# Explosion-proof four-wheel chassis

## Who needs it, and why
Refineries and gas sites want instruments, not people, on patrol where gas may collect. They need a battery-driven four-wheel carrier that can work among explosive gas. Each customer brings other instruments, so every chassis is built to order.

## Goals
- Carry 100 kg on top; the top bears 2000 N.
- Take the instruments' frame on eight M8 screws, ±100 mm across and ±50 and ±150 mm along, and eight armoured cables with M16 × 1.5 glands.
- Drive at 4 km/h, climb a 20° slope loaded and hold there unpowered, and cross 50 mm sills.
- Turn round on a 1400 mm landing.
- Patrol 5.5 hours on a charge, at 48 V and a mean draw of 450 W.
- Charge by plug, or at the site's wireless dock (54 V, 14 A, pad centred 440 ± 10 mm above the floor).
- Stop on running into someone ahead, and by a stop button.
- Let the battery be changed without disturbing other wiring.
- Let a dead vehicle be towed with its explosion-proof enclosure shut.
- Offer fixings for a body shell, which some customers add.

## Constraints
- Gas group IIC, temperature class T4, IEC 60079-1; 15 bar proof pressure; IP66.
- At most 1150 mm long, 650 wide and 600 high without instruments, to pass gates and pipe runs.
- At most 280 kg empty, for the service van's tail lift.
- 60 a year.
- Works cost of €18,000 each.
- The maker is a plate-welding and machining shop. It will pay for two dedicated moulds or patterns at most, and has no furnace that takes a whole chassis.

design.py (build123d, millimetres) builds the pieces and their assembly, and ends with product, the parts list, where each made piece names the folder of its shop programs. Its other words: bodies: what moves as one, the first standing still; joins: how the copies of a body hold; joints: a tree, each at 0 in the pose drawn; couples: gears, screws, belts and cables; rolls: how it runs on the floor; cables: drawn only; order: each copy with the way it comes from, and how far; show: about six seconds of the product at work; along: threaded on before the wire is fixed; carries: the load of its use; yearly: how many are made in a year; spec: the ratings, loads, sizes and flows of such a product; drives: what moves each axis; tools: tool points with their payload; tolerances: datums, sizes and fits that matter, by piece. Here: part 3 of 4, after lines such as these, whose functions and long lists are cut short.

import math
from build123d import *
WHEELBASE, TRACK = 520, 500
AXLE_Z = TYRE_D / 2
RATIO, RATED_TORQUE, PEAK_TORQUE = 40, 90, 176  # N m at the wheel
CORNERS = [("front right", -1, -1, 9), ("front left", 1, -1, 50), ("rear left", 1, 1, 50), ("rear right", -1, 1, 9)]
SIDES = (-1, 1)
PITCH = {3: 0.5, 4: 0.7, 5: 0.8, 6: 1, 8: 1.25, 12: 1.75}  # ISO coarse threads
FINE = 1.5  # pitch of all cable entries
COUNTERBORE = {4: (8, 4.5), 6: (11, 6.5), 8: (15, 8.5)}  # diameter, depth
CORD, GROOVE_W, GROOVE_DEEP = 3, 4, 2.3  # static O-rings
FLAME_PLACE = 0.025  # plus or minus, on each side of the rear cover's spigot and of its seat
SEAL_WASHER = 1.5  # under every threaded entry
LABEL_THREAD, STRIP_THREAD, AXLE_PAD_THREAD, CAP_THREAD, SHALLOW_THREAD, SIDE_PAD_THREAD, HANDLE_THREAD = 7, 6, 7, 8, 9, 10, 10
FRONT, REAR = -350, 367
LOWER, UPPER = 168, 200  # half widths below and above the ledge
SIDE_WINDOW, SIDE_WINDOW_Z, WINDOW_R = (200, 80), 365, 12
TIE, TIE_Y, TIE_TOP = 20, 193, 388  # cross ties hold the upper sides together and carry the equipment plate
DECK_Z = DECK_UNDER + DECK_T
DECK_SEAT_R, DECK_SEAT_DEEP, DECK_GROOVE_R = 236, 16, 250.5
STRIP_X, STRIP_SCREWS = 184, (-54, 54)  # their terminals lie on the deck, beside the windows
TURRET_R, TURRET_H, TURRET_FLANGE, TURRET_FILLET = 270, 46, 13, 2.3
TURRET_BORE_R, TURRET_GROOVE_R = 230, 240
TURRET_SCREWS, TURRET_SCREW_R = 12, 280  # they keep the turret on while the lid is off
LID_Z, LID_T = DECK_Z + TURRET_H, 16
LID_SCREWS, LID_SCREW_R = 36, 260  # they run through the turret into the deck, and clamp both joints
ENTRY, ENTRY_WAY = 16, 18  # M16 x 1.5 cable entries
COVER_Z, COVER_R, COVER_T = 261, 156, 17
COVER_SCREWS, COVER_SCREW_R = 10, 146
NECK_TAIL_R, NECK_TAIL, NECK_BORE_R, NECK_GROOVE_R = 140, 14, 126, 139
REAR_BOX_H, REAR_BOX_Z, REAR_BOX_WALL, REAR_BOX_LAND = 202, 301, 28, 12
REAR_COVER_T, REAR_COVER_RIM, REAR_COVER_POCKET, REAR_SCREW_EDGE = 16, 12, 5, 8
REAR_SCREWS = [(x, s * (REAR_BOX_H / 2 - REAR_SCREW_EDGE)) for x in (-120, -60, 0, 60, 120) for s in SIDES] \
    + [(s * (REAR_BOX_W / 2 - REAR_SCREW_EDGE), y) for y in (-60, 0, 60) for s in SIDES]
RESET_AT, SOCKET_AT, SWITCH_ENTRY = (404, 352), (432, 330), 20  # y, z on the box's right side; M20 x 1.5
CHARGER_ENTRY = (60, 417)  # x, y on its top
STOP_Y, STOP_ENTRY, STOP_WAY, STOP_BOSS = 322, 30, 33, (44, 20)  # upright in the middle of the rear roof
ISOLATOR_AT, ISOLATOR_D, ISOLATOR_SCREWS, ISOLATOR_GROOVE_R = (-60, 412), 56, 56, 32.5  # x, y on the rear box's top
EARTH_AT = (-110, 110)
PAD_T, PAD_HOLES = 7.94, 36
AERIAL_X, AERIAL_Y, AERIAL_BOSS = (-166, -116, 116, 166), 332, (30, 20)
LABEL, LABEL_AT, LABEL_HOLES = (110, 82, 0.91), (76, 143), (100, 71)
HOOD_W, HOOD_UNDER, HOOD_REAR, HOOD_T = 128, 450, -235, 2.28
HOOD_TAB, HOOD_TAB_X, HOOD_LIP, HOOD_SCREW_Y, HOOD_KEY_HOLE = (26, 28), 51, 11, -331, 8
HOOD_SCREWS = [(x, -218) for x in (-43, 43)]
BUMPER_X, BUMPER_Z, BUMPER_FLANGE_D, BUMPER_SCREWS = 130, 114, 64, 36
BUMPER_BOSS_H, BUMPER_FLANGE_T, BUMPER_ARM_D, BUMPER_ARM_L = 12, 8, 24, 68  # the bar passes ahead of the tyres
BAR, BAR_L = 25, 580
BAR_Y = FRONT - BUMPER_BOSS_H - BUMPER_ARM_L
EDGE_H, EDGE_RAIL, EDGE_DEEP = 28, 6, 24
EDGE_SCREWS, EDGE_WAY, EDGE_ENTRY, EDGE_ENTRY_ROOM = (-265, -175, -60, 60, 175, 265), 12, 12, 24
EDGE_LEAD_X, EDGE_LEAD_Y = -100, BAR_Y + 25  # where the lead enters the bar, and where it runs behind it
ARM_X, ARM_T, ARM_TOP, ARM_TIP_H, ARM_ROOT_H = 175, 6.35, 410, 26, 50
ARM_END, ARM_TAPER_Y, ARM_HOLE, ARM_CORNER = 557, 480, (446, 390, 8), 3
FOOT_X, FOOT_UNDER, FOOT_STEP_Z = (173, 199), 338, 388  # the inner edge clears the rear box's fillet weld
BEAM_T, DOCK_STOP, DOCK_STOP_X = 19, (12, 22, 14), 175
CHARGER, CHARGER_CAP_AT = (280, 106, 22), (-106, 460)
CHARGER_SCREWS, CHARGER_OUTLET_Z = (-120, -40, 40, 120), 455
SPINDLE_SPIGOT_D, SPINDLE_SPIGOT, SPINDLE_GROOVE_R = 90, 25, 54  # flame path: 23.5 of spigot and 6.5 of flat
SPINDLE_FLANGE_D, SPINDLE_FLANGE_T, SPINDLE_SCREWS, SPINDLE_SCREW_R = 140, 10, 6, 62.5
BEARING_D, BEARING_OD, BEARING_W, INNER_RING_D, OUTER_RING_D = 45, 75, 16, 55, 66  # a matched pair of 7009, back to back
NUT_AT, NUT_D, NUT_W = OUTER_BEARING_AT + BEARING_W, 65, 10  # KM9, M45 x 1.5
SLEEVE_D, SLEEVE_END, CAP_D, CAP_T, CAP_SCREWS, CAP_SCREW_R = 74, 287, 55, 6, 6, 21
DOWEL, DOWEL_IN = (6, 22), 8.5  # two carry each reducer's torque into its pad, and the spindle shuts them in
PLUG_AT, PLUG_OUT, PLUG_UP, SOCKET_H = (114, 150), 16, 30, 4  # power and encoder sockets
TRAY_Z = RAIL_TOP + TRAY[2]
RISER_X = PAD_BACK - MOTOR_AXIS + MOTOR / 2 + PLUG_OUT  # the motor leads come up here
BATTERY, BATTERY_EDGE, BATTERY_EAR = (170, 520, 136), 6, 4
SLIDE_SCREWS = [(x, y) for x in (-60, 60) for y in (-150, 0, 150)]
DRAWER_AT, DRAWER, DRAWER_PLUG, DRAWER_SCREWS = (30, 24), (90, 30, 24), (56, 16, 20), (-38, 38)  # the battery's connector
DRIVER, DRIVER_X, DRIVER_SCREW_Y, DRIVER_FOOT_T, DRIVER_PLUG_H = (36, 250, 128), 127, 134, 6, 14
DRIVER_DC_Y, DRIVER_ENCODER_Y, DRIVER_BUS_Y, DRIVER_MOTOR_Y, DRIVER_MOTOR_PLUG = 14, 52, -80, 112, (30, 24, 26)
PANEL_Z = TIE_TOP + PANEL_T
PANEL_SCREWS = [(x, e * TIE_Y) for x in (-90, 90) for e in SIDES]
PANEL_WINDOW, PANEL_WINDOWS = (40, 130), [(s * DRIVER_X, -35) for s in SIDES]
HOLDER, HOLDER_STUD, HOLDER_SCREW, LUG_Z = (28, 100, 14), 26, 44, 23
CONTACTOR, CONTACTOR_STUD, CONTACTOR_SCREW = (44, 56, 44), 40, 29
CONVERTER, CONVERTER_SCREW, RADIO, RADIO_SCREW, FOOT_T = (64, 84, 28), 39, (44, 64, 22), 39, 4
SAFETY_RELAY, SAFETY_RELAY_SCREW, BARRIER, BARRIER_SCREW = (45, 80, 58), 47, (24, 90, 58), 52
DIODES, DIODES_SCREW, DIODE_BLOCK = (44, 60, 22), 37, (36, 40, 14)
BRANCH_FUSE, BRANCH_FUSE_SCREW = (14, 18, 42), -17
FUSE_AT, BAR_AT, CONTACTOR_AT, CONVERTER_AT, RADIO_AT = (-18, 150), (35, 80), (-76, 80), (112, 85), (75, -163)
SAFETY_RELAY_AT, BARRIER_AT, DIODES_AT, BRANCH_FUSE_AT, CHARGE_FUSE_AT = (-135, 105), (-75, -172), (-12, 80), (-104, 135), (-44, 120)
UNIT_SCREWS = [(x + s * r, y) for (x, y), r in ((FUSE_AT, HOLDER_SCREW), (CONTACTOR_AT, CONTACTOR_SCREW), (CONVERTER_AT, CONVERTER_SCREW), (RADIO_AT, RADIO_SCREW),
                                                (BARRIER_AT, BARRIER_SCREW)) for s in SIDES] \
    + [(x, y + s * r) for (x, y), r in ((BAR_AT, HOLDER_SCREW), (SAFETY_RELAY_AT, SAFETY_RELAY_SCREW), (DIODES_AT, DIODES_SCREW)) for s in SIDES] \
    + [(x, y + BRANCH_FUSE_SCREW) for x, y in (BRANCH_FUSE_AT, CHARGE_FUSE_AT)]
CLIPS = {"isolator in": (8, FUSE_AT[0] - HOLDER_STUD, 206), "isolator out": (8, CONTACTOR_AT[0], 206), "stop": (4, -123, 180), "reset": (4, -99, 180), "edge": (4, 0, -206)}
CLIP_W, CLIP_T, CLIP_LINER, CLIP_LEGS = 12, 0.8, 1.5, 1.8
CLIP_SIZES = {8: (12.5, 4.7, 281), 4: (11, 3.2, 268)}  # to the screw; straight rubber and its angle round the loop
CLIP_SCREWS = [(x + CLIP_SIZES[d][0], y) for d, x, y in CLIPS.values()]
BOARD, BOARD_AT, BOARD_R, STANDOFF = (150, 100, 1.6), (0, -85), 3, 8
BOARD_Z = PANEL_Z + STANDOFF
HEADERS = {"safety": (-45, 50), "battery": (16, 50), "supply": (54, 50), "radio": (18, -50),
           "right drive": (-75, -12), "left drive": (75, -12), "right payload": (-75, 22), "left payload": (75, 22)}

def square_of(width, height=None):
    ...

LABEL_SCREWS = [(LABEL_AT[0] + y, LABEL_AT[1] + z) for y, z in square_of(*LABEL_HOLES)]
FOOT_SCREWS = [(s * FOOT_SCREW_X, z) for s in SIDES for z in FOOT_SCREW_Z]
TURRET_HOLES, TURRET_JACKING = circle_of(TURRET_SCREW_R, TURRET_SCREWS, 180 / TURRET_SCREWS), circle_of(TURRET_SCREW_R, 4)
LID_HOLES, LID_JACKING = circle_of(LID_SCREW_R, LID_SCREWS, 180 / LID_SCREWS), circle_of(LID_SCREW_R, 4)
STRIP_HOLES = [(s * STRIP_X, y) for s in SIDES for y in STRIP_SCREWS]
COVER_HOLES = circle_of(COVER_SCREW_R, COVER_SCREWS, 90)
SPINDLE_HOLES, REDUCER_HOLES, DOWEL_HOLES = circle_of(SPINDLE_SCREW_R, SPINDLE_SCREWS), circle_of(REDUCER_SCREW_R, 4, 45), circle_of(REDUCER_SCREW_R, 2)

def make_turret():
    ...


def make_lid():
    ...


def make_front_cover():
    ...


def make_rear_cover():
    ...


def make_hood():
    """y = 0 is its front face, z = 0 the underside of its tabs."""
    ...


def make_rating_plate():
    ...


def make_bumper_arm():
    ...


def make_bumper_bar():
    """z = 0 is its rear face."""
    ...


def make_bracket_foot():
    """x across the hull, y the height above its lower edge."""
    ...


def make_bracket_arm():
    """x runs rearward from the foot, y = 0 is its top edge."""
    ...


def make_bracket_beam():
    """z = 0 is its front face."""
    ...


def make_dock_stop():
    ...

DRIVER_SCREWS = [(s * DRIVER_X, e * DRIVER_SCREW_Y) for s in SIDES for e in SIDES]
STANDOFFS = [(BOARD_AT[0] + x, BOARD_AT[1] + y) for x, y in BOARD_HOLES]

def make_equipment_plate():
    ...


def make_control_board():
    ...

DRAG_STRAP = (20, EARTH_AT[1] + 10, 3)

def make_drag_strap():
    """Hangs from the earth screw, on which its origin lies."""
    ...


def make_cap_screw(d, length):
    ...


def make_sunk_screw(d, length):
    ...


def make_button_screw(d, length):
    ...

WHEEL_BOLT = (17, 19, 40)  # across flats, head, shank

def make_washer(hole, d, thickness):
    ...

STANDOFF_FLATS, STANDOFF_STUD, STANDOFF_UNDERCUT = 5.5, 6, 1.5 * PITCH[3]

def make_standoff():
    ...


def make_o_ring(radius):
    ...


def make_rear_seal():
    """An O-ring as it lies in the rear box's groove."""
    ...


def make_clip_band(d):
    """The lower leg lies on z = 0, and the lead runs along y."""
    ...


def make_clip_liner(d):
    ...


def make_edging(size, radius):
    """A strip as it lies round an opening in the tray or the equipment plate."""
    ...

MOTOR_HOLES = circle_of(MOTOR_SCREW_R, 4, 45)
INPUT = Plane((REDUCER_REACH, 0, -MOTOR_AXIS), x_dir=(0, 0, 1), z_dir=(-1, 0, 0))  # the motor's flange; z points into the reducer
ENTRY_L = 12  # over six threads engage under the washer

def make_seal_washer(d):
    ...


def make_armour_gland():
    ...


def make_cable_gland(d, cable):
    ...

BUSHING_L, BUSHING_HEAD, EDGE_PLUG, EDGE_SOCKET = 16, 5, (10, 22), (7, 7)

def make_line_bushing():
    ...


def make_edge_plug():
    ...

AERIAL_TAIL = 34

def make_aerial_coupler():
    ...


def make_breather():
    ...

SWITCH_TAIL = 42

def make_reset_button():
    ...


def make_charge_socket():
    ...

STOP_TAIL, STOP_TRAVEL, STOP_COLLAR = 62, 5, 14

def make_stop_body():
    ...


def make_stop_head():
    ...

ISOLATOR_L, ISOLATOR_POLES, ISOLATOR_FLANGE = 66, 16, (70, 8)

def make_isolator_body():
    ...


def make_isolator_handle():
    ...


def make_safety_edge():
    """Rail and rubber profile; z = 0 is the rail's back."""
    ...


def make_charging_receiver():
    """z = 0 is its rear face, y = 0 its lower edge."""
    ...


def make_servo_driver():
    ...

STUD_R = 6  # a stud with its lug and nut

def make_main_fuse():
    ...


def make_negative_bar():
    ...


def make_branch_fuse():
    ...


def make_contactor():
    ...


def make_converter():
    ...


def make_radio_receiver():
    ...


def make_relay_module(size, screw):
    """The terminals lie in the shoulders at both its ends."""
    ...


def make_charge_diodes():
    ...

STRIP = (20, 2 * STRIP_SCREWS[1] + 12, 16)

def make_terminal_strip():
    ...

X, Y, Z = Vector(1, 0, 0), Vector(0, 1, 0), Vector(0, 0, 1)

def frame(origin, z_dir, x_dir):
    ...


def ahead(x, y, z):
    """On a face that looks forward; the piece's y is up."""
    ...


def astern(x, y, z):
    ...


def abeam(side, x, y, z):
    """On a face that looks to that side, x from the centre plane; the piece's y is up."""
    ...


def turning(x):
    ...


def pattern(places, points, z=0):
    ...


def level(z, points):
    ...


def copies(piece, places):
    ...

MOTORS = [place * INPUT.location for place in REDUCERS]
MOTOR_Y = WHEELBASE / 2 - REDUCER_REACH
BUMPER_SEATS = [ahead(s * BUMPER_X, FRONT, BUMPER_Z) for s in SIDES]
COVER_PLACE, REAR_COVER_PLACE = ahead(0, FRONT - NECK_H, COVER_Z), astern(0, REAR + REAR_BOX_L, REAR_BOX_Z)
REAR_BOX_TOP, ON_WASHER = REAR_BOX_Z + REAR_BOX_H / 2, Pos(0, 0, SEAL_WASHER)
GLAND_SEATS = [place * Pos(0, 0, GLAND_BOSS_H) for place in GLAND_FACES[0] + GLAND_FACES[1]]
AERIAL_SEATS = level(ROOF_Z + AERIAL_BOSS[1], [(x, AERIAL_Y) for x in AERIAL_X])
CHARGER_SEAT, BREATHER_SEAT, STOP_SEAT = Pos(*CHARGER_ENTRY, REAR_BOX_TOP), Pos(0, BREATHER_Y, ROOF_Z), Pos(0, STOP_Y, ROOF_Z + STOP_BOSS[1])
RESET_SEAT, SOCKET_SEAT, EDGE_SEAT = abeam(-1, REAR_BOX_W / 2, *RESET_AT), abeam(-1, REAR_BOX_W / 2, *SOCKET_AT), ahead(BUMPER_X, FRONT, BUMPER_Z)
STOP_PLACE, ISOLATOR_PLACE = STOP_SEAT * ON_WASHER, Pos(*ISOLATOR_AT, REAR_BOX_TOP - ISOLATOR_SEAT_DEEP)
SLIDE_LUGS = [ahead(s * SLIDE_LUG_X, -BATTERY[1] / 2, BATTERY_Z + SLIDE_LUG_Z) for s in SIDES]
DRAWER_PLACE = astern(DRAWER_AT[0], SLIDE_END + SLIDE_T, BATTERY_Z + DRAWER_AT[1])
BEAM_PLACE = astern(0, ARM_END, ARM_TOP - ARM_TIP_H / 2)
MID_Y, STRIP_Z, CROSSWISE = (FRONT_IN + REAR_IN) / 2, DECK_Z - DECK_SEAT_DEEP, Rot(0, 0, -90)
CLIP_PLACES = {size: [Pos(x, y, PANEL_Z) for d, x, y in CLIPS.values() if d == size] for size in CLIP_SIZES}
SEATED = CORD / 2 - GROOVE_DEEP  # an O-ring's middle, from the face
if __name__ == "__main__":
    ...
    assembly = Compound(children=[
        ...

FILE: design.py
        *copies(make_cap_screw(6, 16), [p * Pos(0, 0, BATTERY_EAR) for p in SLIDE_LUGS]),  # Battery screw
        *copies(make_servo_driver(), [Pos(s * DRIVER_X, 0, TRAY_Z) for s in SIDES]),  # Servo driver
        *copies(make_cap_screw(5, 12), level(TRAY_Z + DRIVER_FOOT_T, DRIVER_SCREWS)),  # Foot screw
        *copies(make_terminal_strip(), [Pos(s * STRIP_X, 0, STRIP_Z) for s in SIDES]),  # Terminal strip
        *copies(make_cap_screw(4, 8), level(STRIP_Z + FOOT_T, STRIP_HOLES)),  # Strip screw
        *copies(make_clip_band(8), CLIP_PLACES[8]),  # Power clip band
        *copies(make_clip_liner(8), CLIP_PLACES[8]),  # Power clip liner
        *copies(make_clip_band(4), CLIP_PLACES[4]),  # Signal clip band
        *copies(make_clip_liner(4), CLIP_PLACES[4]),  # Signal clip liner
        *copies(make_cap_screw(5, 8), level(PANEL_Z + CLIP_LEGS, CLIP_SCREWS)),  # Clip screw
        Pos(0, 0, TIE_TOP) * make_equipment_plate(),  # Equipment plate-1
        *copies(make_edging(PANEL_WINDOW, WINDOW_R), level(TIE_TOP, PANEL_WINDOWS)),  # Side edging
        *copies(make_cap_screw(5, 14), level(PANEL_Z, PANEL_SCREWS)),  # Plate screw
        Pos(*FUSE_AT, PANEL_Z) * CROSSWISE * make_main_fuse(),  # Main fuse-1
        Pos(*BRANCH_FUSE_AT, PANEL_Z) * make_branch_fuse(),  # Branch fuse-1
        Pos(*CHARGE_FUSE_AT, PANEL_Z) * make_branch_fuse(),  # Charge fuse-1
        Pos(*DIODES_AT, PANEL_Z) * make_charge_diodes(),  # Charge diodes-1
        Pos(*BAR_AT, PANEL_Z) * make_negative_bar(),  # Negative bar-1
        Pos(*CONTACTOR_AT, PANEL_Z) * make_contactor(),  # Contactor-1
        Pos(*CONVERTER_AT, PANEL_Z) * make_converter(),  # Converter-1
        Pos(*RADIO_AT, PANEL_Z) * CROSSWISE * make_radio_receiver(),  # Radio receiver-1
        Pos(*SAFETY_RELAY_AT, PANEL_Z) * make_relay_module(SAFETY_RELAY, SAFETY_RELAY_SCREW),  # Safety relay-1
        Pos(*BARRIER_AT, PANEL_Z) * CROSSWISE * make_relay_module(BARRIER, BARRIER_SCREW),  # Edge barrier-1
        *copies(make_cap_screw(4, 10), level(PANEL_Z + FOOT_T, UNIT_SCREWS)),  # Unit screw
        *copies(make_standoff(), level(PANEL_Z, STANDOFFS)),  # Standoff
        Pos(*BOARD_AT, BOARD_Z) * make_control_board(),  # Control board-1
        *copies(make_cap_screw(3, 6), level(BOARD_Z + BOARD[2], STANDOFFS)),  # Board screw

        Pos(0, 0, DECK_Z + SEATED) * make_o_ring(DECK_GROOVE_R),  # Deck O-ring-1
        Pos(0, 0, DECK_Z) * make_turret(),  # Turret-1
        *copies(make_cap_screw(6, 25), level(DECK_Z + TURRET_FLANGE - COUNTERBORE[6][1], TURRET_HOLES)),  # Turret screw
        Pos(0, 0, LID_Z + SEATED) * make_o_ring(TURRET_GROOVE_R),  # Lid O-ring-1
        Pos(0, 0, LID_Z) * make_lid(),  # Lid-1
        *copies(make_cap_screw(8, 70), level(LID_Z + LID_T - COUNTERBORE[8][1], LID_HOLES)),  # Lid screw
        COVER_PLACE * Pos(0, 0, SEATED) * make_o_ring(NECK_GROOVE_R),  # Front O-ring-1
        COVER_PLACE * make_front_cover(),  # Front cover-1
        *copies(make_cap_screw(6, 22), pattern([COVER_PLACE], COVER_HOLES, COVER_T - COUNTERBORE[6][1])),  # Front screw
        REAR_COVER_PLACE * Pos(0, 0, SEATED) * make_rear_seal(),  # Rear O-ring-1
        REAR_COVER_PLACE * make_rear_cover(),  # Rear cover-1
        *copies(make_cap_screw(6, 20), pattern([REAR_COVER_PLACE], REAR_SCREWS, REAR_COVER_T - COUNTERBORE[6][1])),  # Rear screw
        STOP_PLACE * make_stop_body(),  # Stop button body-1
        STOP_PLACE * make_stop_head(),  # Stop button head-1
        ISOLATOR_PLACE * Pos(0, 0, SEATED) * make_o_ring(ISOLATOR_GROOVE_R),  # Isolator O-ring-1
        ISOLATOR_PLACE * make_isolator_body(),  # Isolator body-1
        ISOLATOR_PLACE * make_isolator_handle(),  # Isolator handle-1
        *copies(make_cap_screw(5, 18), pattern([ISOLATOR_PLACE], square_of(ISOLATOR_SCREWS), ISOLATOR_FLANGE[1])),  # Isolator screw
        RESET_SEAT * ON_WASHER * make_reset_button(),  # Reset button-1
        SOCKET_SEAT * ON_WASHER * make_charge_socket(),  # Charge socket-1
        *copies(make_armour_gland(), [seat * ON_WASHER for seat in GLAND_SEATS]),  # Payload gland
        CHARGER_SEAT * ON_WASHER * make_cable_gland(ENTRY, 7),  # Charger gland-1
        EDGE_SEAT * ON_WASHER * make_line_bushing(),  # Edge bushing-1
        EDGE_SEAT * Pos(0, 0, SEAL_WASHER + BUSHING_HEAD) * make_edge_plug(),  # Edge plug-1
        *copies(make_aerial_coupler(), [seat * ON_WASHER for seat in AERIAL_SEATS]),  # Aerial coupler
        BREATHER_SEAT * ON_WASHER * make_breather(),  # Breather-1
        *copies(make_seal_washer(ENTRY), [*GLAND_SEATS, *AERIAL_SEATS, CHARGER_SEAT, BREATHER_SEAT]),  # Entry washer
        *copies(make_seal_washer(SWITCH_ENTRY), [RESET_SEAT, SOCKET_SEAT]),  # Switch washer
        STOP_SEAT * make_seal_washer(STOP_ENTRY),  # Stop washer-1
        EDGE_SEAT * make_seal_washer(EDGE_ENTRY),  # Bushing washer-1

        Pos(0, FRONT, HOOD_UNDER) * make_hood(),  # Hood-1
        *copies(make_cap_screw(5, 12), level(HOOD_UNDER + HOOD_T, [(s * HOOD_TAB_X, HOOD_SCREW_Y) for s in SIDES])),  # Post screw
        *copies(make_button_screw(5, 10), level(LID_Z + LID_T + HOOD_T, HOOD_SCREWS)),  # Hood screw

        *copies(make_bumper_arm(), [p * Pos(0, 0, BUMPER_BOSS_H) for p in BUMPER_SEATS]),  # Bumper arm
        ahead(0, BAR_Y, BUMPER_Z) * make_bumper_bar(),  # Bumper bar-1
        ahead(0, BAR_Y - BAR, BUMPER_Z) * make_safety_edge(),  # Safety edge-1
        *copies(make_cap_screw(4, 25), [astern(x, BAR_Y - COUNTERBORE[4][1], BUMPER_Z) for x in EDGE_SCREWS]),  # Edge screw
        *copies(make_sunk_screw(4, 18), pattern(BUMPER_SEATS, square_of(BUMPER_SCREWS), BUMPER_BOSS_H + BUMPER_FLANGE_T)),  # Bumper screw
        *copies(make_bracket_foot(), [astern(0, REAR, FOOT_UNDER), ahead(0, REAR + PAD_T, FOOT_UNDER)]),  # Bracket foot
        *copies(make_bracket_arm(), [frame((x, REAR + PAD_T, ARM_TOP), X, Y) for x in (-ARM_X - ARM_T, ARM_X)]),  # Bracket arm
        BEAM_PLACE * make_bracket_beam(),  # Bracket beam-1
        *copies(make_dock_stop(), [Pos(s * DOCK_STOP_X, ARM_END + BEAM_T / 2, ARM_TOP - ARM_TIP_H) for s in SIDES]),  # Dock stop
        *copies(make_cap_screw(6, 18), [astern(x, REAR + PAD_T, z) for x, z in FOOT_SCREWS]),  # Bracket screw
        ahead(0, ARM_END, ARM_TOP - ARM_TIP_H) * make_charging_receiver(),  # Charging receiver-1
        *copies(make_cap_screw(6, 25), pattern([BEAM_PLACE], [(x, 0) for x in CHARGER_SCREWS], BEAM_T - COUNTERBORE[6][1])),  # Receiver screw
        abeam(-1, LOWER, *LABEL_AT) * make_rating_plate(),  # Rating plate-1
        *copies(make_button_screw(3, 6), [abeam(-1, LOWER + LABEL[2], y, z) for y, z in LABEL_SCREWS]),  # Label screw
        astern(EARTH_AT[0], REAR, EARTH_AT[1]) * make_drag_strap(),  # Drag strap-1
        astern(EARTH_AT[0], REAR + DRAG_STRAP[2], EARTH_AT[1]) * make_washer(6.4, 12, 1.6),  # Earth washer-1
        astern(EARTH_AT[0], REAR + DRAG_STRAP[2] + 1.6, EARTH_AT[1]) * make_cap_screw(6, 14),  # Earth screw-1
    ])


# ================================================================ pieces
GREY, BLACK, BRIGHT = "#3c3c3e paint", "#232325 paint", "natural anodised aluminium"
ALLOY, PLATE, SHEET = "aluminium 6061-T6", "aluminium 5083-H116", "aluminium 5052-H32"


def made(names, material, finish):
    return {name: {"folder": name.lower().replace(" ", "_"), "material": material, "finish": finish} for name in names}


def thread(male, d, pitch, start, end):
    return {"male": male, "d": d, "pitch": pitch, "from": list(start), "to": list(end)}


def entry(d, length):
    return [thread(True, d, FINE, (0, 0, 0), (0, 0, -length))]


def unit(name, material, finish, grams, threads=None):
    return {"bought": name, "material": material, "finish": finish, "grams": grams, **({"threads": threads} if threads else {})}


def o_ring(radius):
    return {"bought": f"ORING {2 * radius - CORD:g}x{CORD}", "material": "rubber NBR", "finish": "black rubber"}


HULL_PLATES = ["Floor", "Right lower side", "Left lower side", "Axle pad", "Ledge", "Right upper side", "Left upper side", "Front wall", "Rear wall", "Brow",
               "Deck gusset", "Rear roof", "Deck", "Neck"]
HULL_PIECES = ["Tray rail", "Side box", "Rear box", "Upper gland boss", "Lower gland boss", "Aerial boss", "Stop boss", "Side pad", "Corner lug",
               "Short pad", "Long pad", "Hood post", "Bumper boss", "Corner bar", "Cross tie"]
# Bright screws are A4-80, dark ones 12.9 (10.9 with a sunk or button head); these and the bearing nuts are set in thread locker.
# The lid's screws are tightened to 15 kN and the turret's to 6 kN; flame paths are greased.
# Hub, drive sleeve and cap meet on flange sealant, which keeps water from the bearings.
SCREWS = {"Motor screw": "ISO4762 M5x20", "Clip screw": "ISO4762 M5x8", "Spindle screw": "ISO4762 M8x25", "Sleeve screw": "ISO10642 M6x20",
          "Shaft screw": "ISO10642 M8x20", "Tray screw": "ISO4762 M6x16", "Foot screw": "ISO4762 M5x12", "Strip screw": "ISO4762 M4x8", "Plate screw": "ISO4762 M5x14",
          "Unit screw": "ISO4762 M4x10", "Board screw": "ISO4762 M3x6", "Isolator screw": "ISO4762 M5x18", "Bracket screw": "ISO4762 M6x18",
          "Receiver screw": "ISO4762 M6x25", "Label screw": "ISO7380 M3x6", "Earth screw": "ISO4762 M6x14", "Earth washer": "ISO7089 M6", "Wheel washer": "ISO7089 M12",
          "Slide screw": "ISO10642 M4x10", "Socket screw": "ISO4762 M4x10", "Battery screw": "ISO4762 M6x16"}
DARK_SCREWS = {"Cap screw": "ISO10642 M4x12", "Turret screw": "ISO4762 M6x25", "Lid screw": "ISO4762 M8x70", "Front screw": "ISO4762 M6x22", "Rear screw": "ISO4762 M6x20",
               "Post screw": "ISO4762 M5x12", "Hood screw": "ISO7380 M5x10", "Edge screw": "ISO4762 M4x25", "Bumper screw": "ISO10642 M4x18",
               "Reducer screw": "ISO4762 M6x18"}
GEARBOX = "right-angle planetary reducer, size 80, 2 stages, 40:1, hollow output 24, 110 N m rated, 176 N m peak"
SERVO = "brushless servo motor, 80 frame, 48 V 750 W, 3000 rpm, 2.4 N m, with 24 V 3.2 N m spring brake and 2500-line encoder"
ANGULAR = "angular contact ball bearing 7009 AC, 45 x 75 x 16, universally matched for light preload"
STOP, ISOLATOR = "Ex d emergency stop button M30 x 1.5, 40 mm head, 2 NC, 24 V 3 A", "Ex d battery isolator switch, flange mounted, 60 V 150 A"
POWER_CLIP, SIGNAL_CLIP = (f"P-clip {d} mm, band 12 wide, rubber-lined steel, M5" for d in CLIP_SIZES)

pieces = {
    **made(HULL_PLATES, PLATE, GREY),
    **made(HULL_PIECES + ["Lid", "Front cover", "Rear cover", "Bumper arm", "Bumper bar", "Rim"], ALLOY, GREY),
    **made(["Turret"], "aluminium A356", GREY),
    **made(["Hood"], SHEET, BLACK),
    **made(["Bracket foot", "Bracket arm", "Bracket beam", "Dock stop", "Battery tray", "Slide lug", "Equipment plate", "Hub"], ALLOY, BRIGHT),
    **made(["Battery slide"], SHEET, BRIGHT),
    **made(["Spindle"], "steel C45", "zinc steel"),
    **made(["Drive sleeve"], "alloy steel 42CrMo4", GREY),
    **made(["Hub cap"], "steel C45", BLACK),
    **made(["Inner spacer", "Outer spacer", "Wheel key"], "steel C45", "bright steel"),
    **made(["Drive shaft"], "alloy steel 42CrMo4", "zinc steel"),
    **made(["Flame bush"], "phosphor bronze", "bronze"),
    **made(["Tyre"], "rubber NR", "#333335 rubber"),
    **made(["Drag strap"], "rubber NR", "black rubber"),
    **made(["Rating plate"], "stainless steel 304", "stainless steel"),
    **made(["Control board"], "FR4", "green"),
    **{name: {"bought": size, "finish": "stainless steel"} for name, size in SCREWS.items()},
    **{name: {"bought": size, "finish": "black zinc steel"} for name, size in DARK_SCREWS.items()},
    "Wheel bolt": unit("wheel bolt M12 x 40, tall head 17 across flats, 10.9", "steel", "chrome", 66, [thread(True, 12, PITCH[12], (0, 0, 0), (0, 0, -WHEEL_BOLT[2]))]),
    "Standoff": unit("male-female hexagon standoff M3 x 8 + 6, 5.5 across flats, brass", "brass", "brass", 1.78,
                     [thread(True, 3, PITCH[3], (0, 0, -STANDOFF_UNDERCUT), (0, 0, -STANDOFF_STUD)),
                      thread(False, 3, PITCH[3], (0, 0, STANDOFF), (0, 0, STANDOFF - STANDOFF_STUD))]),
    "Reducer housing": unit(GEARBOX, "steel", "dark steel", 3500,
                            [thread(False, 6, PITCH[6], (x, y, 0), (x, y, -14)) for x, y in REDUCER_HOLES]
                            + [thread(False, 5, PITCH[5], INPUT.from_local_coords((x, y, 0)), INPUT.from_local_coords((x, y, 16))) for x, y in MOTOR_HOLES]),
    "Reducer output": unit(GEARBOX, "steel", "bright steel", 900),
    "Reducer input": unit(GEARBOX, "steel", "bright steel", 350),
    "Servo stator": unit(SERVO, "aluminium", "#1c1c1c paint", 1900),
    "Servo rotor": unit(SERVO, "steel", "bright steel", 850),
    "Servo brake": unit(SERVO, "steel", "dark steel", 650),
    "Servo encoder": unit(SERVO, "aluminium", "#b02a20 paint", 200),
    "Motor plug": unit("angled circular power plug, shell 28, keyed, 3 x 50 A + 2 x 5 A", "zinc", "nickel", 95),
    "Encoder plug": unit("angled circular signal plug M17, keyed, 17 poles", "zinc", "nickel", 45),
    "Reducer dowel": unit("dowel pin with extraction thread ISO8735 6 m6 x 22, hardened", "steel", "bright steel", 4.3, [thread(False, 4, PITCH[4], (0, 0, DOWEL[1]), (0, 0, DOWEL[1] - 6))]),
    "Spindle O-ring": o_ring(SPINDLE_GROOVE_R),
    "Deck O-ring": o_ring(DECK_GROOVE_R),
    "Lid O-ring": o_ring(TURRET_GROOVE_R),
    "Front O-ring": o_ring(NECK_GROOVE_R),
    "Isolator O-ring": o_ring(ISOLATOR_GROOVE_R),
    "Rear O-ring": unit("O-ring 275 x 3, NBR", "rubber NBR", "black rubber", 8),
    "Lip seal": unit("rotary shaft seal 50 x 72 x 8, type AS, nbr", "rubber", "black rubber", 36),
    "Shaft seal": unit("rotary shaft seal 32 x 47 x 7, type AS, nbr", "rubber", "black rubber", 14),
    "Angular bearing inner ring": unit(ANGULAR, "steel", "bright steel", 80),
    "Angular bearing outer ring": unit(ANGULAR, "steel", "bright steel", 165),
    "Bearing nut": unit("slotted bearing nut KM9, M45 x 1.5", "steel", "bright steel", 120, [thread(False, BEARING_D, FINE, (0, 0, 0), (0, 0, NUT_W))]),
    "Reducer key": unit("parallel key DIN6885 A 8 x 7 x 36, steel C45", "steel C45", "bright steel", 15),
    "Battery": unit("lithium iron phosphate battery pack 48 V 52 Ah, with manager, protection and thermistors, 130 A peak", "steel", "#24558f paint", 21000),
    "Battery socket": unit("drawer connector, floating contacts, 2 x 150 A + 4 signal", "plastic", "black plastic", 120,
                           [thread(False, 4, PITCH[4], (x, 0, 0), (x, 0, SHALLOW_THREAD)) for x in DRAWER_SCREWS]),
    "Servo driver": unit("two-channel servo driver 48 V, 2 x 20 A rated, 2 x 45 A peak, CAN, torque-off input, brake outputs", "aluminium", "black anodised aluminium", 1600),
    "Main fuse": unit("bolt-in fuse 100 A 80 V in its holder", "plastic", "#a8231c plastic", 130),
    "Branch fuse": unit("blade fuse 7.5 A 58 V in its upright holder", "plastic", "black plastic", 14),
    "Charge fuse": unit("blade fuse 20 A 58 V in its upright holder", "plastic", "black plastic", 14),
    "Charge diodes": unit("blocking diode module, two inputs, two diodes in series in each, 80 V 20 A", "aluminium", "black anodised aluminium", 150),
    "Safety relay": unit("two-channel safety relay 24 V 2 W, force-guided contacts, monitored reset, contactor feedback, category 3 PL d", "plastic", "#d9b410 plastic", 190),
    "Edge barrier": unit("isolating evaluator [Ex ia] IIC for an 8k2 safety edge, two force-guided contacts, 24 V 1 W, category 3 PL d", "plastic", "#2f6db5 plastic", 130),
    "Negative bar": unit("bus bar with three M6 terminal studs, 150 A", "plastic", "black plastic", 140),
    "Contactor": unit("sealed DC contactor 150 A with precharge and mirror contact, coil 24 V 3 W", "plastic", "#d8d8d0 plastic", 260),
    "Converter": unit("isolated DC-DC converter 48 V to 24 V 150 W, fused input", "aluminium", "aluminium", 320),
    "Radio receiver": unit("2.4 GHz remote control receiver, 5 V 0.5 W, two aerials", "plastic", "black plastic", 70),
    "Terminal strip": unit("twelve-way feed-through terminal block on a foot, 2.5 mm2, 24 A", "plastic", "#e0dcc8 plastic", 53),
    "Stop button body": unit(STOP, "brass", "#d9b410 paint", 170, entry(STOP_ENTRY, 25)),
    "Stop button head": unit(STOP, "plastic", "#c0281e plastic", 25),
    "Isolator body": unit(ISOLATOR, "aluminium", BLACK, 480),
    "Isolator handle": unit(ISOLATOR, "plastic", "#c0281e plastic", 40),
    "Reset button": unit("Ex d guarded push button M20 x 1.5, 1 NO, 24 V 1 A", "aluminium", "#161616 paint", 70, entry(SWITCH_ENTRY, REAR_BOX_WALL - 2)),
    "Charge socket": unit("Ex d charging socket M20 x 1.5, 2 poles and pilot, 60 V 20 A", "brass", GREY, 110, entry(SWITCH_ENTRY, REAR_BOX_WALL - 2)),
    "Payload gland": unit("Ex d cable gland M16 x 1.5 for armoured cable, with sealing pin", "brass", "nickel", 85, entry(ENTRY, ENTRY_L)),
    "Charger gland": unit("Ex d cable gland M16 x 1.5, cable 5 to 9 mm", "brass", "nickel", 35, entry(ENTRY, ENTRY_L)),
    "Edge bushing": unit("Ex d line bushing M12 x 1.5, potted, with a 4 mm lead inside and a snap-in socket outside", "brass", "nickel", 24, entry(EDGE_ENTRY, BUSHING_L)),
    "Edge plug": unit("snap-in round plug 8 mm, 3 poles, IP67", "plastic", "#2f6db5 plastic", 4),
    **{f"{name} washer": unit(f"nylon entry thread sealing washer for M{d}, {d + 0.2:g} x {d + 6} x {SEAL_WASHER}", "PA6", "black plastic", grams)
       for name, d, grams in (("Bushing", EDGE_ENTRY, 0.2), ("Entry", ENTRY, 0.3), ("Switch", SWITCH_ENTRY, 0.4), ("Stop", STOP_ENTRY, 0.5))},
    "Power clip band": unit(POWER_CLIP, "zinc steel", "zinc steel", 4.9),
    "Power clip liner": {**unit(POWER_CLIP, "rubber", "black rubber", 0.9), "flexible": True},
    "Signal clip band": unit(SIGNAL_CLIP, "zinc steel", "zinc steel", 3.9),
    "Signal clip liner": {**unit(SIGNAL_CLIP, "rubber", "black rubber", 0.5), "flexible": True},
    **{f"{name} edging": unit(f"self-adhesive EPDM strip 6 x 1.5, cut to {length}", "rubber", "black rubber", grams)
       for name, length, grams in (("Tray", 338, 3.6), ("Side", 315, 3.3))},
    "Aerial coupler": unit("Ex d aerial coupler M16 x 1.5 with stub aerial", "stainless steel", "stainless steel", 55, entry(ENTRY, 15)),
    "Breather": unit("Ex d breather M16 x 1.5 with sintered flame arrester under a painted rain cap", "stainless steel", GREY, 260, entry(ENTRY, 16)),
    "Safety edge": unit("contact safety edge 28 x 24 on its rail, 580 long, 8k2 terminated, simple apparatus for an Ex i circuit", "rubber", "#2e2e30 rubber", 380,
                        [thread(False, 4, PITCH[4], (x, 0, 0), (x, 0, EDGE_RAIL)) for x in EDGE_SCREWS]),
    "Charging receiver": unit("encapsulated wireless charging receiver 54 V 14 A, with Ex plug", "aluminium", BRIGHT, 1900,
                              [thread(False, 6, PITCH[6], (x, ARM_TIP_H / 2, 0), (x, ARM_TIP_H / 2, 15)) for x in CHARGER_SCREWS]),
}


# ================================================================ wiring
def lead(d, colour, *corners):
    """A cable along straight runs between corners, each bent at 3.5 diameters."""
    points = [Vector(c) for c in corners]
    ways = [(b - a).normalized() for a, b in zip(points, points[1:])]
    through = [(points[0], ways[0])]
    for corner, before, after in zip(points[1:], ways, ways[1:]):
        tangent = 3.5 * d * math.tan(math.radians(before.get_angle(after)) / 2)
        through += [(p, way) for p, way in ((corner - before * tangent, before), (corner + after * tangent, after)) if (p - through[-1][0]).length > 2]
    if (points[-1] - through[-1][0]).length < 2:
        through.pop()
    return {"d": d, "finish": f"{colour} rubber", "through": [["hull", list(p), list(way)] for p, way in through + [(points[-1], ways[-1])]]}


def header(name, out=0, z=BOARD_Z + BOARD[2] + 3):
    """A point in front of one of the board's headers."""
    x, y = HEADERS[name]
    way = Y * math.copysign(1, y) if abs(y) == BOARD[1] / 2 else X * math.copysign(1, x)
    return Vector(BOARD_AT[0] + x, BOARD_AT[1] + y, z) + way * out


def spot(place, x=0, y=0, z=0):
    return (place * Pos(x, y, z)).position


def power_leads():
    lug, high, clipped, driver = PANEL_Z + LUG_Z, PANEL_Z + 35, PANEL_Z + CLIP_T + CLIP_LINER + 4, TRAY_Z + DRIVER[2] + DRIVER_PLUG_H
    (fuse_x, fuse_y), (bar_x, bar_y), (relay_x, relay_y), (conv_x, conv_y), (branch_x, branch_y) = FUSE_AT, BAR_AT, CONTACTOR_AT, CONVERTER_AT, BRANCH_FUSE_AT
    plus, minus = (spot(DRAWER_PLACE, DRAWER_AT[0] - x, DRAWER[1] / 2, DRAWER[2] / 2) for x in (fuse_x + HOLDER_STUD, bar_x))
    pole_in, pole_out = (spot(ISOLATOR_PLACE, s * ISOLATOR_POLES, -STUD_R, -ISOLATOR_L - 5) for s in (1, -1))
    stud, converter_in, converter_z = HOLDER_STUD + STUD_R, conv_y + CONVERTER[1] / 2 + 6, PANEL_Z + 13
    return [
        lead(8, "red", plus, (plus.X, plus.Y, lug), (plus.X, fuse_y + STUD_R, lug)),
        lead(8, "black", minus, (minus.X, minus.Y, lug), (bar_x, bar_y + stud, lug)),
        *[lead(8, "red", pole, (pole.X, 310, pole.Z), (pole.X, 310, clipped), (pole.X, 191, clipped), (pole.X, 166, lug), (pole.X, y + STUD_R, lug))
          for pole, y in ((pole_in, fuse_y), (pole_out, relay_y + CONTACTOR_STUD))],
        lead(8, "red", (relay_x - 3, relay_y - CONTACTOR_STUD - 5, lug), (-DRIVER_X, DRIVER_DC_Y, lug), (-DRIVER_X, DRIVER_DC_Y, driver)),
        lead(8, "red", (relay_x + STUD_R, relay_y - CONTACTOR_STUD, high), (DRIVER_X, DRIVER_DC_Y, high), (DRIVER_X, DRIVER_DC_Y, driver)),
        lead(8, "black", (bar_x, bar_y - stud, lug), (bar_x, 15, lug), (-DRIVER_X, -DRIVER_DC_Y, lug), (-DRIVER_X, -DRIVER_DC_Y, driver)),
        lead(8, "black", (bar_x + STUD_R, bar_y - HOLDER_STUD, lug), (DRIVER_X, -DRIVER_DC_Y, lug), (DRIVER_X, -DRIVER_DC_Y, driver)),
        lead(3, "red", (relay_x - 4, relay_y + CONTACTOR_STUD + 4, high), (branch_x + BRANCH_FUSE[0] / 2, branch_y, high)),
        lead(3, "red", (branch_x, branch_y + BRANCH_FUSE[1] / 2, high + 3), (branch_x, 168, high + 3), (conv_x + 10, 168, high + 3), (conv_x + 10, 168, converter_z),
             (conv_x + 10, converter_in, converter_z)),
        lead(3, "black", (bar_x + STUD_R, bar_y + HOLDER_STUD, lug), (70, bar_y + HOLDER_STUD, lug), (75, 150, converter_z), (conv_x - 10, 150, converter_z), (conv_x - 10, converter_in, converter_z)),
    ]


def charge_leads():
    (diode_x, diode_y), (fuse_x, fuse_y), z = DIODES_AT, CHARGE_FUSE_AT, PANEL_Z + DIODES[2] + DIODE_BLOCK[2] / 2
    socket, inlet, high = spot(SOCKET_SEAT * ON_WASHER, z=8 - SWITCH_TAIL), diode_y + DIODES[1] / 2, PANEL_Z + 35
    first, second = diode_x - 12, diode_x + 2
    return [
        lead(7, "orange", socket, (-98, socket.Y, socket.Z), (-98, socket.Y - 20, 280), (first, 302, 300), (first, 302, z), (first, inlet, z)),
        lead(7, "black", (CHARGER_ENTRY[0], ARM_END - CHARGER[2] - 16, CHARGER_OUTLET_Z), (*CHARGER_ENTRY, CHARGER_OUTLET_Z), (*CHARGER_ENTRY, 300), (second, 302, 300), (second, 302, z),
             (second, inlet, z)),
        lead(4, "red", (diode_x - DIODE_BLOCK[0] / 2, diode_y + 10, z), (fuse_x - 2, diode_y + 10, z), (fuse_x - 2, fuse_y - BRANCH_FUSE[1] / 2, z)),
        lead(4, "red", (fuse_x - BRANCH_FUSE[0] / 2, fuse_y, high), (CONTACTOR_AT[0] + STUD_R, CONTACTOR_AT[1] + CONTACTOR_STUD, high)),
        lead(4, "black", (diode_x + DIODE_BLOCK[0] / 2, diode_y, z), (BAR_AT[0] - 3, BAR_AT[1], z)),
    ]


def stop_leads():
    (relay_x, relay_y), (barrier_x, barrier_y), z, clipped = SAFETY_RELAY_AT, BARRIER_AT, PANEL_Z + 13, PANEL_Z + CLIP_T + CLIP_LINER + 2
    front, rear = relay_y - SAFETY_RELAY[1] / 2, relay_y + SAFETY_RELAY[1] / 2
    (_, stop_x, clip_y), (_, reset_x, _), (_, edge_x, edge_y) = (CLIPS[name] for name in ("stop", "reset", "edge"))
    stop, reset, coil_y = spot(STOP_PLACE, -9, 0, 6 - STOP_TAIL), spot(RESET_SEAT * ON_WASHER, z=-SWITCH_TAIL), CONTACTOR_AT[1] - CONTACTOR[1] / 2 - 4
    return [
        lead(4, "yellow", stop, (stop_x, stop.Y, clipped), (stop_x, clip_y - 13, clipped), (relay_x + 6, rear, z)),
        lead(4, "grey", reset, (reset_x, reset.Y, reset.Z), (reset_x, 305, reset.Z), (reset_x, 305, clipped), (reset_x, clip_y - 13, clipped), (relay_x + 17, rear, z)),
        lead(4, "grey", (relay_x + 15, front, z), (relay_x + 15, coil_y, z), (CONTACTOR_AT[0] - 19, coil_y, PANEL_Z + 10)),
        lead(4, "grey", (relay_x, front, z), (relay_x, 36, z), (-95, 36, z - 3), header("safety", 35), header("safety")),
        lead(4, "yellow", (relay_x - 18, front, z), (relay_x - 18, barrier_y, z), (barrier_x - BARRIER[1] / 2, barrier_y, z)),
        lead(4, "blue", (barrier_x + BARRIER[1] / 2, barrier_y, z), (edge_x, barrier_y, clipped), (edge_x, edge_y - 45, clipped), (BUMPER_X, -312, clipped), (BUMPER_X, -312, BUMPER_Z + 2),
             spot(EDGE_SEAT * ON_WASHER, z=-BUSHING_L)),
        lead(4, "blue", spot(EDGE_SEAT * ON_WASHER, z=BUSHING_HEAD + EDGE_PLUG[1]), (BUMPER_X, EDGE_LEAD_Y, BUMPER_Z), (EDGE_LEAD_X, EDGE_LEAD_Y, BUMPER_Z),
             (EDGE_LEAD_X, BAR_Y - BAR, BUMPER_Z)),
    ]


def control_leads():
    (conv_x, conv_y), (radio_x, radio_y), z, driver = CONVERTER_AT, RADIO_AT, PANEL_Z + 13, TRAY_Z + DRIVER[2] + DRIVER_PLUG_H
    data, strip_z = spot(DRAWER_PLACE, -32, DRAWER[1] / 2, DRAWER[2] / 2), STRIP_Z + STRIP[2] / 2
    cables = [
        lead(4, "grey", (conv_x - 14, conv_y - CONVERTER[1] / 2 - 6, z), (conv_x - 14, 20, z), header("supply", 25), header("supply")),
        lead(4, "violet", data, (data.X, data.Y, z), (data.X, 25, z), header("battery", 25), header("battery")),
        lead(4, "grey", header("radio"), (header("radio").X, radio_y - 13, z), (radio_x - RADIO[1] / 2 - 8, radio_y - 13, z)),
    ]
    for y, x, seat in ((radio_y + 13, 152, AERIAL_SEATS[2]), (radio_y - 13, AERIAL_X[3], AERIAL_SEATS[3])):
        tail = spot(seat * ON_WASHER, z=-AERIAL_TAIL)
        cables.append(lead(3, "black", (radio_x + RADIO[1] / 2 + 8, y, z), (x, y, z), (x, 240, z), (tail.X, tail.Y, z), tail))
    for s, side in zip(SIDES, ("right", "left")):
        bus, payload = header(f"{side} drive"), header(f"{side} payload")
        cables += [lead(5, "violet", bus, bus + X * s * 15, (s * DRIVER_X, DRIVER_BUS_Y, bus.Z), (s * DRIVER_X, DRIVER_BUS_Y, driver)),
                   lead(5, "grey", payload, payload + X * s * 20, (s * 145, -20, strip_z), (s * (STRIP_X - STRIP[0] / 2), -20, strip_z))]
    return cables


def motor_leads():
    top, cables = TRAY_Z + DRIVER[2], []
    for _, side, end, _ in CORNERS:
        power, encoder = ((side * RISER_X, end * (MOTOR_Y - at)) for at in PLUG_AT)
        plug, inlet, loop = (side * DRIVER_X, end * DRIVER_ENCODER_Y), top + 17, top + DRIVER_PLUG_H + 24
        cables += [lead(11, "orange", (*power, AXLE_Z + PLUG_UP), (*power, inlet), (side * (DRIVER_X - 6), end * (DRIVER_MOTOR_Y - DRIVER_MOTOR_PLUG[1] / 2), inlet)),
                   lead(5, "green", (*encoder, AXLE_Z + PLUG_UP), (*encoder, loop), (*plug, loop), (*plug, top + DRIVER_PLUG_H))]
    return cables


# ================================================================ joins and order
def named(name, count, first=1):
    return [f"{name}-{k}" for k in range(first, first + count)]


def share(name, each, k):
    """The copies that belong to the k-th corner."""
    return named(name, each, (k - 1) * each + 1)


def put(what, way=Z, travel=60):
    return {"put": [what] if isinstance(what, str) else what, "from": list(way), "travel": travel}


LOWER_SIDES, UPPER_SIDES = ({-1: f"Right {name} side-1", 1: f"Left {name} side-1"} for name in ("lower", "upper"))
ENDS = {-1: "Front wall-1", 1: "Rear wall-1"}
# MIG seams, closed all round to hold an explosion: each bevel is filled, and its root is gouged, sealed from the other side and dressed flush.
# Square ends that stand against a wall, and the axle pads, neck and boxes, have 12 mm fillets. The weld metal is not drawn
# The brow's fillet lies under the deck; on top it has a 3 mm sealing run, which passes under the breather's rim
# The rear wall's short pads and corner lugs are welded on the edges that face away from the bracket's feet
welds = [("Floor-1", other) for other in [*LOWER_SIDES.values(), *ENDS.values()]] + [
    ("Brow-1", "Front wall-1"), ("Brow-1", "Deck-1"), ("Rear roof-1", "Rear wall-1"), ("Rear roof-1", "Deck-1"), ("Neck-1", "Front wall-1"), ("Rear box-1", "Rear wall-1"),
    *[(seat, "Rear roof-1") for seat in named("Aerial boss", 4) + ["Stop boss-1"]]]
for n, s in enumerate(SIDES, 1):
    lower, ledge, upper, box, gusset = LOWER_SIDES[s], f"Ledge-{n}", UPPER_SIDES[s], f"Side box-{n}", f"Deck gusset-{n}"
    welds += [(piece, wall) for piece in (lower, ledge, upper) for wall in ENDS.values()] + [
        (f"Corner bar-{n}", lower), (f"Corner bar-{n}", "Floor-1"), ("Cross tie-1", upper), ("Cross tie-2", upper),
        (f"Tray rail-{n}", lower), (ledge, lower), (upper, ledge), (box, upper), (box, "Deck-1"), (upper, "Deck-1"), (upper, "Brow-1"), (upper, "Rear roof-1"),
        (gusset, upper), (gusset, "Brow-1"), (gusset, "Deck-1"), (f"Hood post-{n}", "Brow-1"), (f"Bumper boss-{n}", "Front wall-1"),
        (f"Short pad-{n}", "Front wall-1"), (f"Short pad-{n + 2}", "Front wall-1"), (f"Short pad-{n + 4}", "Rear wall-1"),
        (f"Long pad-{n}", box), (f"Long pad-{n + 2}", upper), (f"Long pad-{n + 4}", "Deck-1"),
        *[(seat, box) for seat in share("Upper gland boss", 2, n) + share("Lower gland boss", 2, n)],
        (f"Bumper arm-{n}", "Bumper bar-1"), (f"Bracket foot-{n}", f"Bracket arm-{n}"), (f"Bracket arm-{n}", "Bracket beam-1"), (f"Dock stop-{n}", "Bracket beam-1"),
        (f"Slide lug-{n}", "Battery slide-1")]
for k, (_, side, end, _) in enumerate(CORNERS, 1):
    welds += [(f"Axle pad-{k}", LOWER_SIDES[side]), (f"Axle pad-{k}", "Floor-1"), (f"Side pad-{k}", UPPER_SIDES[side]), (f"Corner lug-{k}", ENDS[end])]
welds += [(pad, "Front wall-1") for pad in named("Axle pad", 2)]

order = [
    {"put": ["Floor-1"]}, put(named("Axle pad", 4)), put(list(LOWER_SIDES.values()), Z, 180), put(named("Corner bar", 2), Z, 160), put(named("Tray rail", 2), Z, 90),
    put(named("Ledge", 2)), put("Front wall-1", -Y), put("Rear wall-1", Y), put(list(UPPER_SIDES.values()), Z, 170), put(named("Cross tie", 2), Z, 80),
    put(named("Deck gusset", 2)), put("Brow-1"), put("Rear roof-1"),
    *[put(f"Side box-{n}", X * s) for n, s in enumerate(SIDES, 1)], put("Deck-1"), put("Neck-1", -Y), put("Rear box-1", Y),
    *[put([f"{name} gland boss-{k}" for name in ("Upper", "Lower") for k in (n, n + 2)], Y * e, 30) for n, e in enumerate(SIDES, 1)],
    *[put([f"Side pad-{k}", f"Corner lug-{k}"], X * c[1], 40) for k, c in enumerate(CORNERS, 1)],
    *[put([f"Long pad-{n}", f"Long pad-{n + 2}"], X * s, 30) for n, s in enumerate(SIDES, 1)], put(named("Long pad", 2, 5), -Z, 10),
    put(named("Aerial boss", 4) + named("Hood post", 2) + named("Short pad", 2) + ["Stop boss-1"]),
    put(named("Short pad", 2, 3) + named("Bumper boss", 2), -Y), put(named("Short pad", 2, 5), Y),
]
bodies, joins, joints, couples, drives = {"hull": []}, [[*pair, "weld"] for pair in welds], [], [], []
joins += [[strip, plate, "glue"] for name, plate in (("Tray edging", "Battery tray-1"), ("Side edging", "Equipment plate-1")) for strip in named(name, 2)]
joins += [["Edge plug-1", "Edge bushing-1", "press"]]
for k, ((name, side, end, _), place, motor) in enumerate(zip(CORNERS, turning(0), MOTORS), 1):
    out, inward, radial = X * side, Y * -end, place.x_axis.direction
    inboard, outboard = ([f"Angular bearing {part} ring-{n}" for part in ("inner", "outer")] for n in (k, k + len(CORNERS)))
    bodies[f"{name} wheel"] = [f"{piece}-{k}" for piece in (
        "Tyre", "Rim", "Hub", "Drive sleeve", "Hub cap", "Drive shaft", "Reducer output", "Reducer key", "Wheel key", "Shaft screw", "Lip seal", "Outer spacer")] \
        + [inboard[1], outboard[1]] + share("Sleeve screw", 4, k) + share("Cap screw", CAP_SCREWS, k) + share("Wheel washer", 4, k) + share("Wheel bolt", 4, k)
    bodies[f"{name} rotor"] = [f"Servo rotor-{k}", f"Reducer input-{k}"]
    joints += [{"name": name, "type": "hinge", "on": "hull", "moves": f"{name} wheel", "at": [side * TRACK / 2, end * WHEELBASE / 2, AXLE_Z], "axis": [1, 0, 0]},
               {"name": f"{name} motor", "type": "hinge", "on": "hull", "moves": f"{name} rotor", "at": list(motor.position), "axis": [0, 1, 0]}]
    couples.append({"follows": f"{name} motor", "drive": name, "ratio": RATIO * side * end, "between": [f"Reducer input-{k}", f"Reducer output-{k}"], "unit": True})
    # the driver holds the current to the reducer's peak torque
    drives.append({"joint": name, "by": [f"Servo stator-{k}", f"Servo rotor-{k}"], "rated": RATED_TORQUE, "peak": PEAK_TORQUE, "speed": 3000 / RATIO * 6, "brake": True})
    joins += [[f"Tyre-{k}", f"Rim-{k}", "overmould"], [f"Flame bush-{k}", f"Spindle-{k}", "press"],
              [inboard[1], f"Hub-{k}", "press"], [outboard[1], f"Hub-{k}", "press"], *[[dowel, f"Reducer housing-{k}", "press"] for dowel in share("Reducer dowel", 2, k)],
              # the seals' rubber jackets are sold 0.3 oversize and drawn as they sit
              [f"Shaft seal-{k}", f"Spindle-{k}", "press"], [f"Lip seal-{k}", f"Hub-{k}", "press"],
              [f"Motor plug-{k}", f"Servo brake-{k}", "press"], [f"Encoder plug-{k}", f"Servo encoder-{k}", "press"]]
    order += [
        {"group": f"gearmotor {k}", "steps": [{"put": [f"Reducer {part}-{k}" for part in ("housing", "output", "input")]},
                                              put([f"Servo {part}-{k}" for part in ("stator", "rotor", "brake", "encoder")], inward, 50), put(share("Motor screw", 4, k), inward, 30)]},
        {"put": [f"@gearmotor {k}"], "path": [list(out * -4), list(Z * 90), list(inward * 135), list(Z * 300)]},
        put(share("Reducer dowel", 2, k), out, 50), put(share("Reducer screw", 4, k), out, 50), put(f"Spindle O-ring-{k}", out, 20),
        {"group": f"spindle {k}", "steps": [{"put": [f"Spindle-{k}"]}, put(f"Flame bush-{k}", -out, 70), put(f"Shaft seal-{k}", -out, 25)]},
        put(f"@spindle {k}", out), put(share("Spindle screw", SPINDLE_SCREWS, k), out, 100),
        {"group": f"hub {k}", "steps": [{"put": [f"Hub-{k}"]}, put(f"Lip seal-{k}", -out, 20), put(inboard, out, 50),
                                        put([f"Inner spacer-{k}", f"Outer spacer-{k}"], out, 40), put(outboard, out, 30)]},
        put(f"@hub {k}", out, 80), put(f"Bearing nut-{k}", out, 30),
        {"group": f"shaft {k}", "steps": [{"put": [f"Drive shaft-{k}"]}, put([f"Reducer key-{k}", f"Wheel key-{k}"], radial, 20)]},
        put(f"@shaft {k}", out, 160), put(f"Drive sleeve-{k}", out), put(share("Sleeve screw", 4, k), out), put(f"Hub cap-{k}", out, 20),
        put(share("Cap screw", CAP_SCREWS, k) + [f"Shaft screw-{k}"], out, 30),
    ]
order += [{"put": [f"Motor plug-{k}", f"Encoder plug-{k}"], "path": [[c[1] * 8, 0, 0], list(Z * 330)]} for k, c in enumerate(CORNERS, 1)]
order += [
    {"group": "tray", "steps": [{"put": ["Battery tray-1"]}, put(named("Tray edging", 2), Z, 10)]},
    put("@tray", Z, 280), put(named("Tray screw", 4), Z, 280),
    {"group": "slide", "steps": [{"put": ["Battery slide-1"]}, put(named("Slide lug", 2), -Y), put("Battery socket-1", Y), put(named("Socket screw", 2), -Y)]},
    put("@slide", -Y, 680), put(named("Slide screw", len(SLIDE_SCREWS)), Z, 280), put(named("Servo driver", 2), Z, 280), put(named("Foot screw", 4), Z, 280),
    put(named("Terminal strip", 2)), put(named("Strip screw", 4)),
    # every entry and switch goes in, and is wired, while the hull is still open
    put(named("Switch washer", 2), -X, 20), put(["Reset button-1", "Charge socket-1"], -X, 70),
    put(named("Entry washer", 6, 9) + ["Stop washer-1"], Z, 30), put(named("Aerial coupler", 4) + ["Charger gland-1", "Breather-1"]), put(["Stop button body-1", "Stop button head-1"], Z, 80),
    put("Isolator O-ring-1"), put(["Isolator body-1", "Isolator handle-1"], Z, 90), put(named("Isolator screw", 4)),
    *[put([f"{name}-{k}" for k in range(n, 9, 2)], Y * e, 20) for name in ("Entry washer", "Payload gland") for n, e in enumerate(SIDES, 1)],
    put("Bushing washer-1", -Y), put("Edge bushing-1", -Y),
    {"group": "electrics", "steps": [{"put": ["Equipment plate-1"]}, put(named("Side edging", 2), Z, 10),
                                     put(["Main fuse-1", "Branch fuse-1", "Charge fuse-1", "Charge diodes-1", "Negative bar-1", "Contactor-1", "Converter-1", "Radio receiver-1",
                                          "Safety relay-1", "Edge barrier-1"]),
                                     put(named("Unit screw", len(UNIT_SCREWS))), put(named("Standoff", 6)), put("Control board-1"), put(named("Board screw", 6))]},
    put("@electrics", Z, 90), put(named("Plate screw", 4), Z, 90),
    # each clip is opened and closed round its lead
    *[put([f"{clip} band-{k}", f"{clip} liner-{k}"], Z, 80) for clip, count in (("Power clip", 2), ("Signal clip", 3)) for k in range(1, count + 1)],
    put(named("Clip screw", len(CLIPS)), Z, 80),
    # the battery goes in last, and is changed through the neck alone
    put("Battery-1", -Y, 680), put(named("Battery screw", 2), -Y, 140),
    put("Rear O-ring-1", Y), put("Rear cover-1", Y, 30), put(named("Rear screw", len(REAR_SCREWS)), Y, 80),
    {"group": "bracket", "steps": [{"put": ["Bracket beam-1"]}, put(named("Bracket arm", 2), -Y), put(named("Bracket foot", 2), -Y), put(named("Dock stop", 2), -Z)]},
    {"put": ["@bracket"], "path": [list(Y * 9), list(Z * 130)]}, put(named("Bracket screw", 4), Y, 230),
    put("Deck O-ring-1"), put("Turret-1"), put(named("Turret screw", TURRET_SCREWS)), put("Lid O-ring-1"), put("Lid-1"), put(named("Lid screw", LID_SCREWS), Z, 90),
    put("Front O-ring-1", -Y), put("Front cover-1", -Y), put(named("Front screw", COVER_SCREWS), -Y),
    put("Hood-1", Z, 110), put(named("Hood screw", 2)), {"put": named("Post screw", 2), "path": [list(Z * 20), list(Y * 20), list(Z * 30)]},
    {"group": "bumper", "steps": [{"put": ["Bumper bar-1"]}, put(named("Bumper arm", 2), Y), put("Safety edge-1", -Y), put(named("Edge screw", len(EDGE_SCREWS)), Y)]},
    put("Edge plug-1", -Y), put("@bumper", -Y), put(named("Bumper screw", 8), -Y, 19),
    put("Charging receiver-1", Z, 160), put(named("Receiver screw", 4), Y),
    put("Rating plate-1", -X), put(named("Label screw", 4), -X), put("Drag strap-1", Y), put("Earth washer-1", Y), put("Earth screw-1", Y),
]

for k, (_, side, _, _) in enumerate(CORNERS, 1):
    # the tyre is vulcanised onto its rim in the mould, not pushed on
    order += [{"group": f"wheel {k}", "steps": [{"put": [f"Rim-{k}"]}, put(f"Tyre-{k}", X * side, 100)]},
              put(f"@wheel {k}", X * side, 100), put(share("Wheel washer", 4, k), X * side), put(share("Wheel bolt", 4, k), X * side, 80)]

bodies.update({"stop head": ["Stop button head-1"], "isolator handle": ["Isolator handle-1"]})
joints += [{"name": "stop button", "type": "slide", "on": "hull", "moves": "stop head", "at": list(STOP_PLACE.position), "axis": [0, 0, -1], "range": [0, STOP_TRAVEL],
            "holds_by": ["Stop button body-1", "Stop button head-1"]},
           {"name": "isolator", "type": "hinge", "on": "hull", "moves": "isolator handle", "at": list(ISOLATOR_PLACE.position), "axis": [0, 0, 1], "range": [0, 90],
            "holds_by": ["Isolator body-1", "Isolator handle-1"]}]


def round_fits(*fits):
    """Tolerances on a piece's axis, each from a diameter, a height at which it lies and its class."""
    return {"features": [{"at": [0, 0, z], "d": d, "size": size} for d, z, size in fits]}


def wall_fits(width, height, z):
    """Tolerances on the four sides of a rectangular flame path."""
    return {"features": [{"at": at, "place": FLAME_PLACE} for s in SIDES for at in ([s * width / 2, 0, z], [0, s * height / 2, z])]}
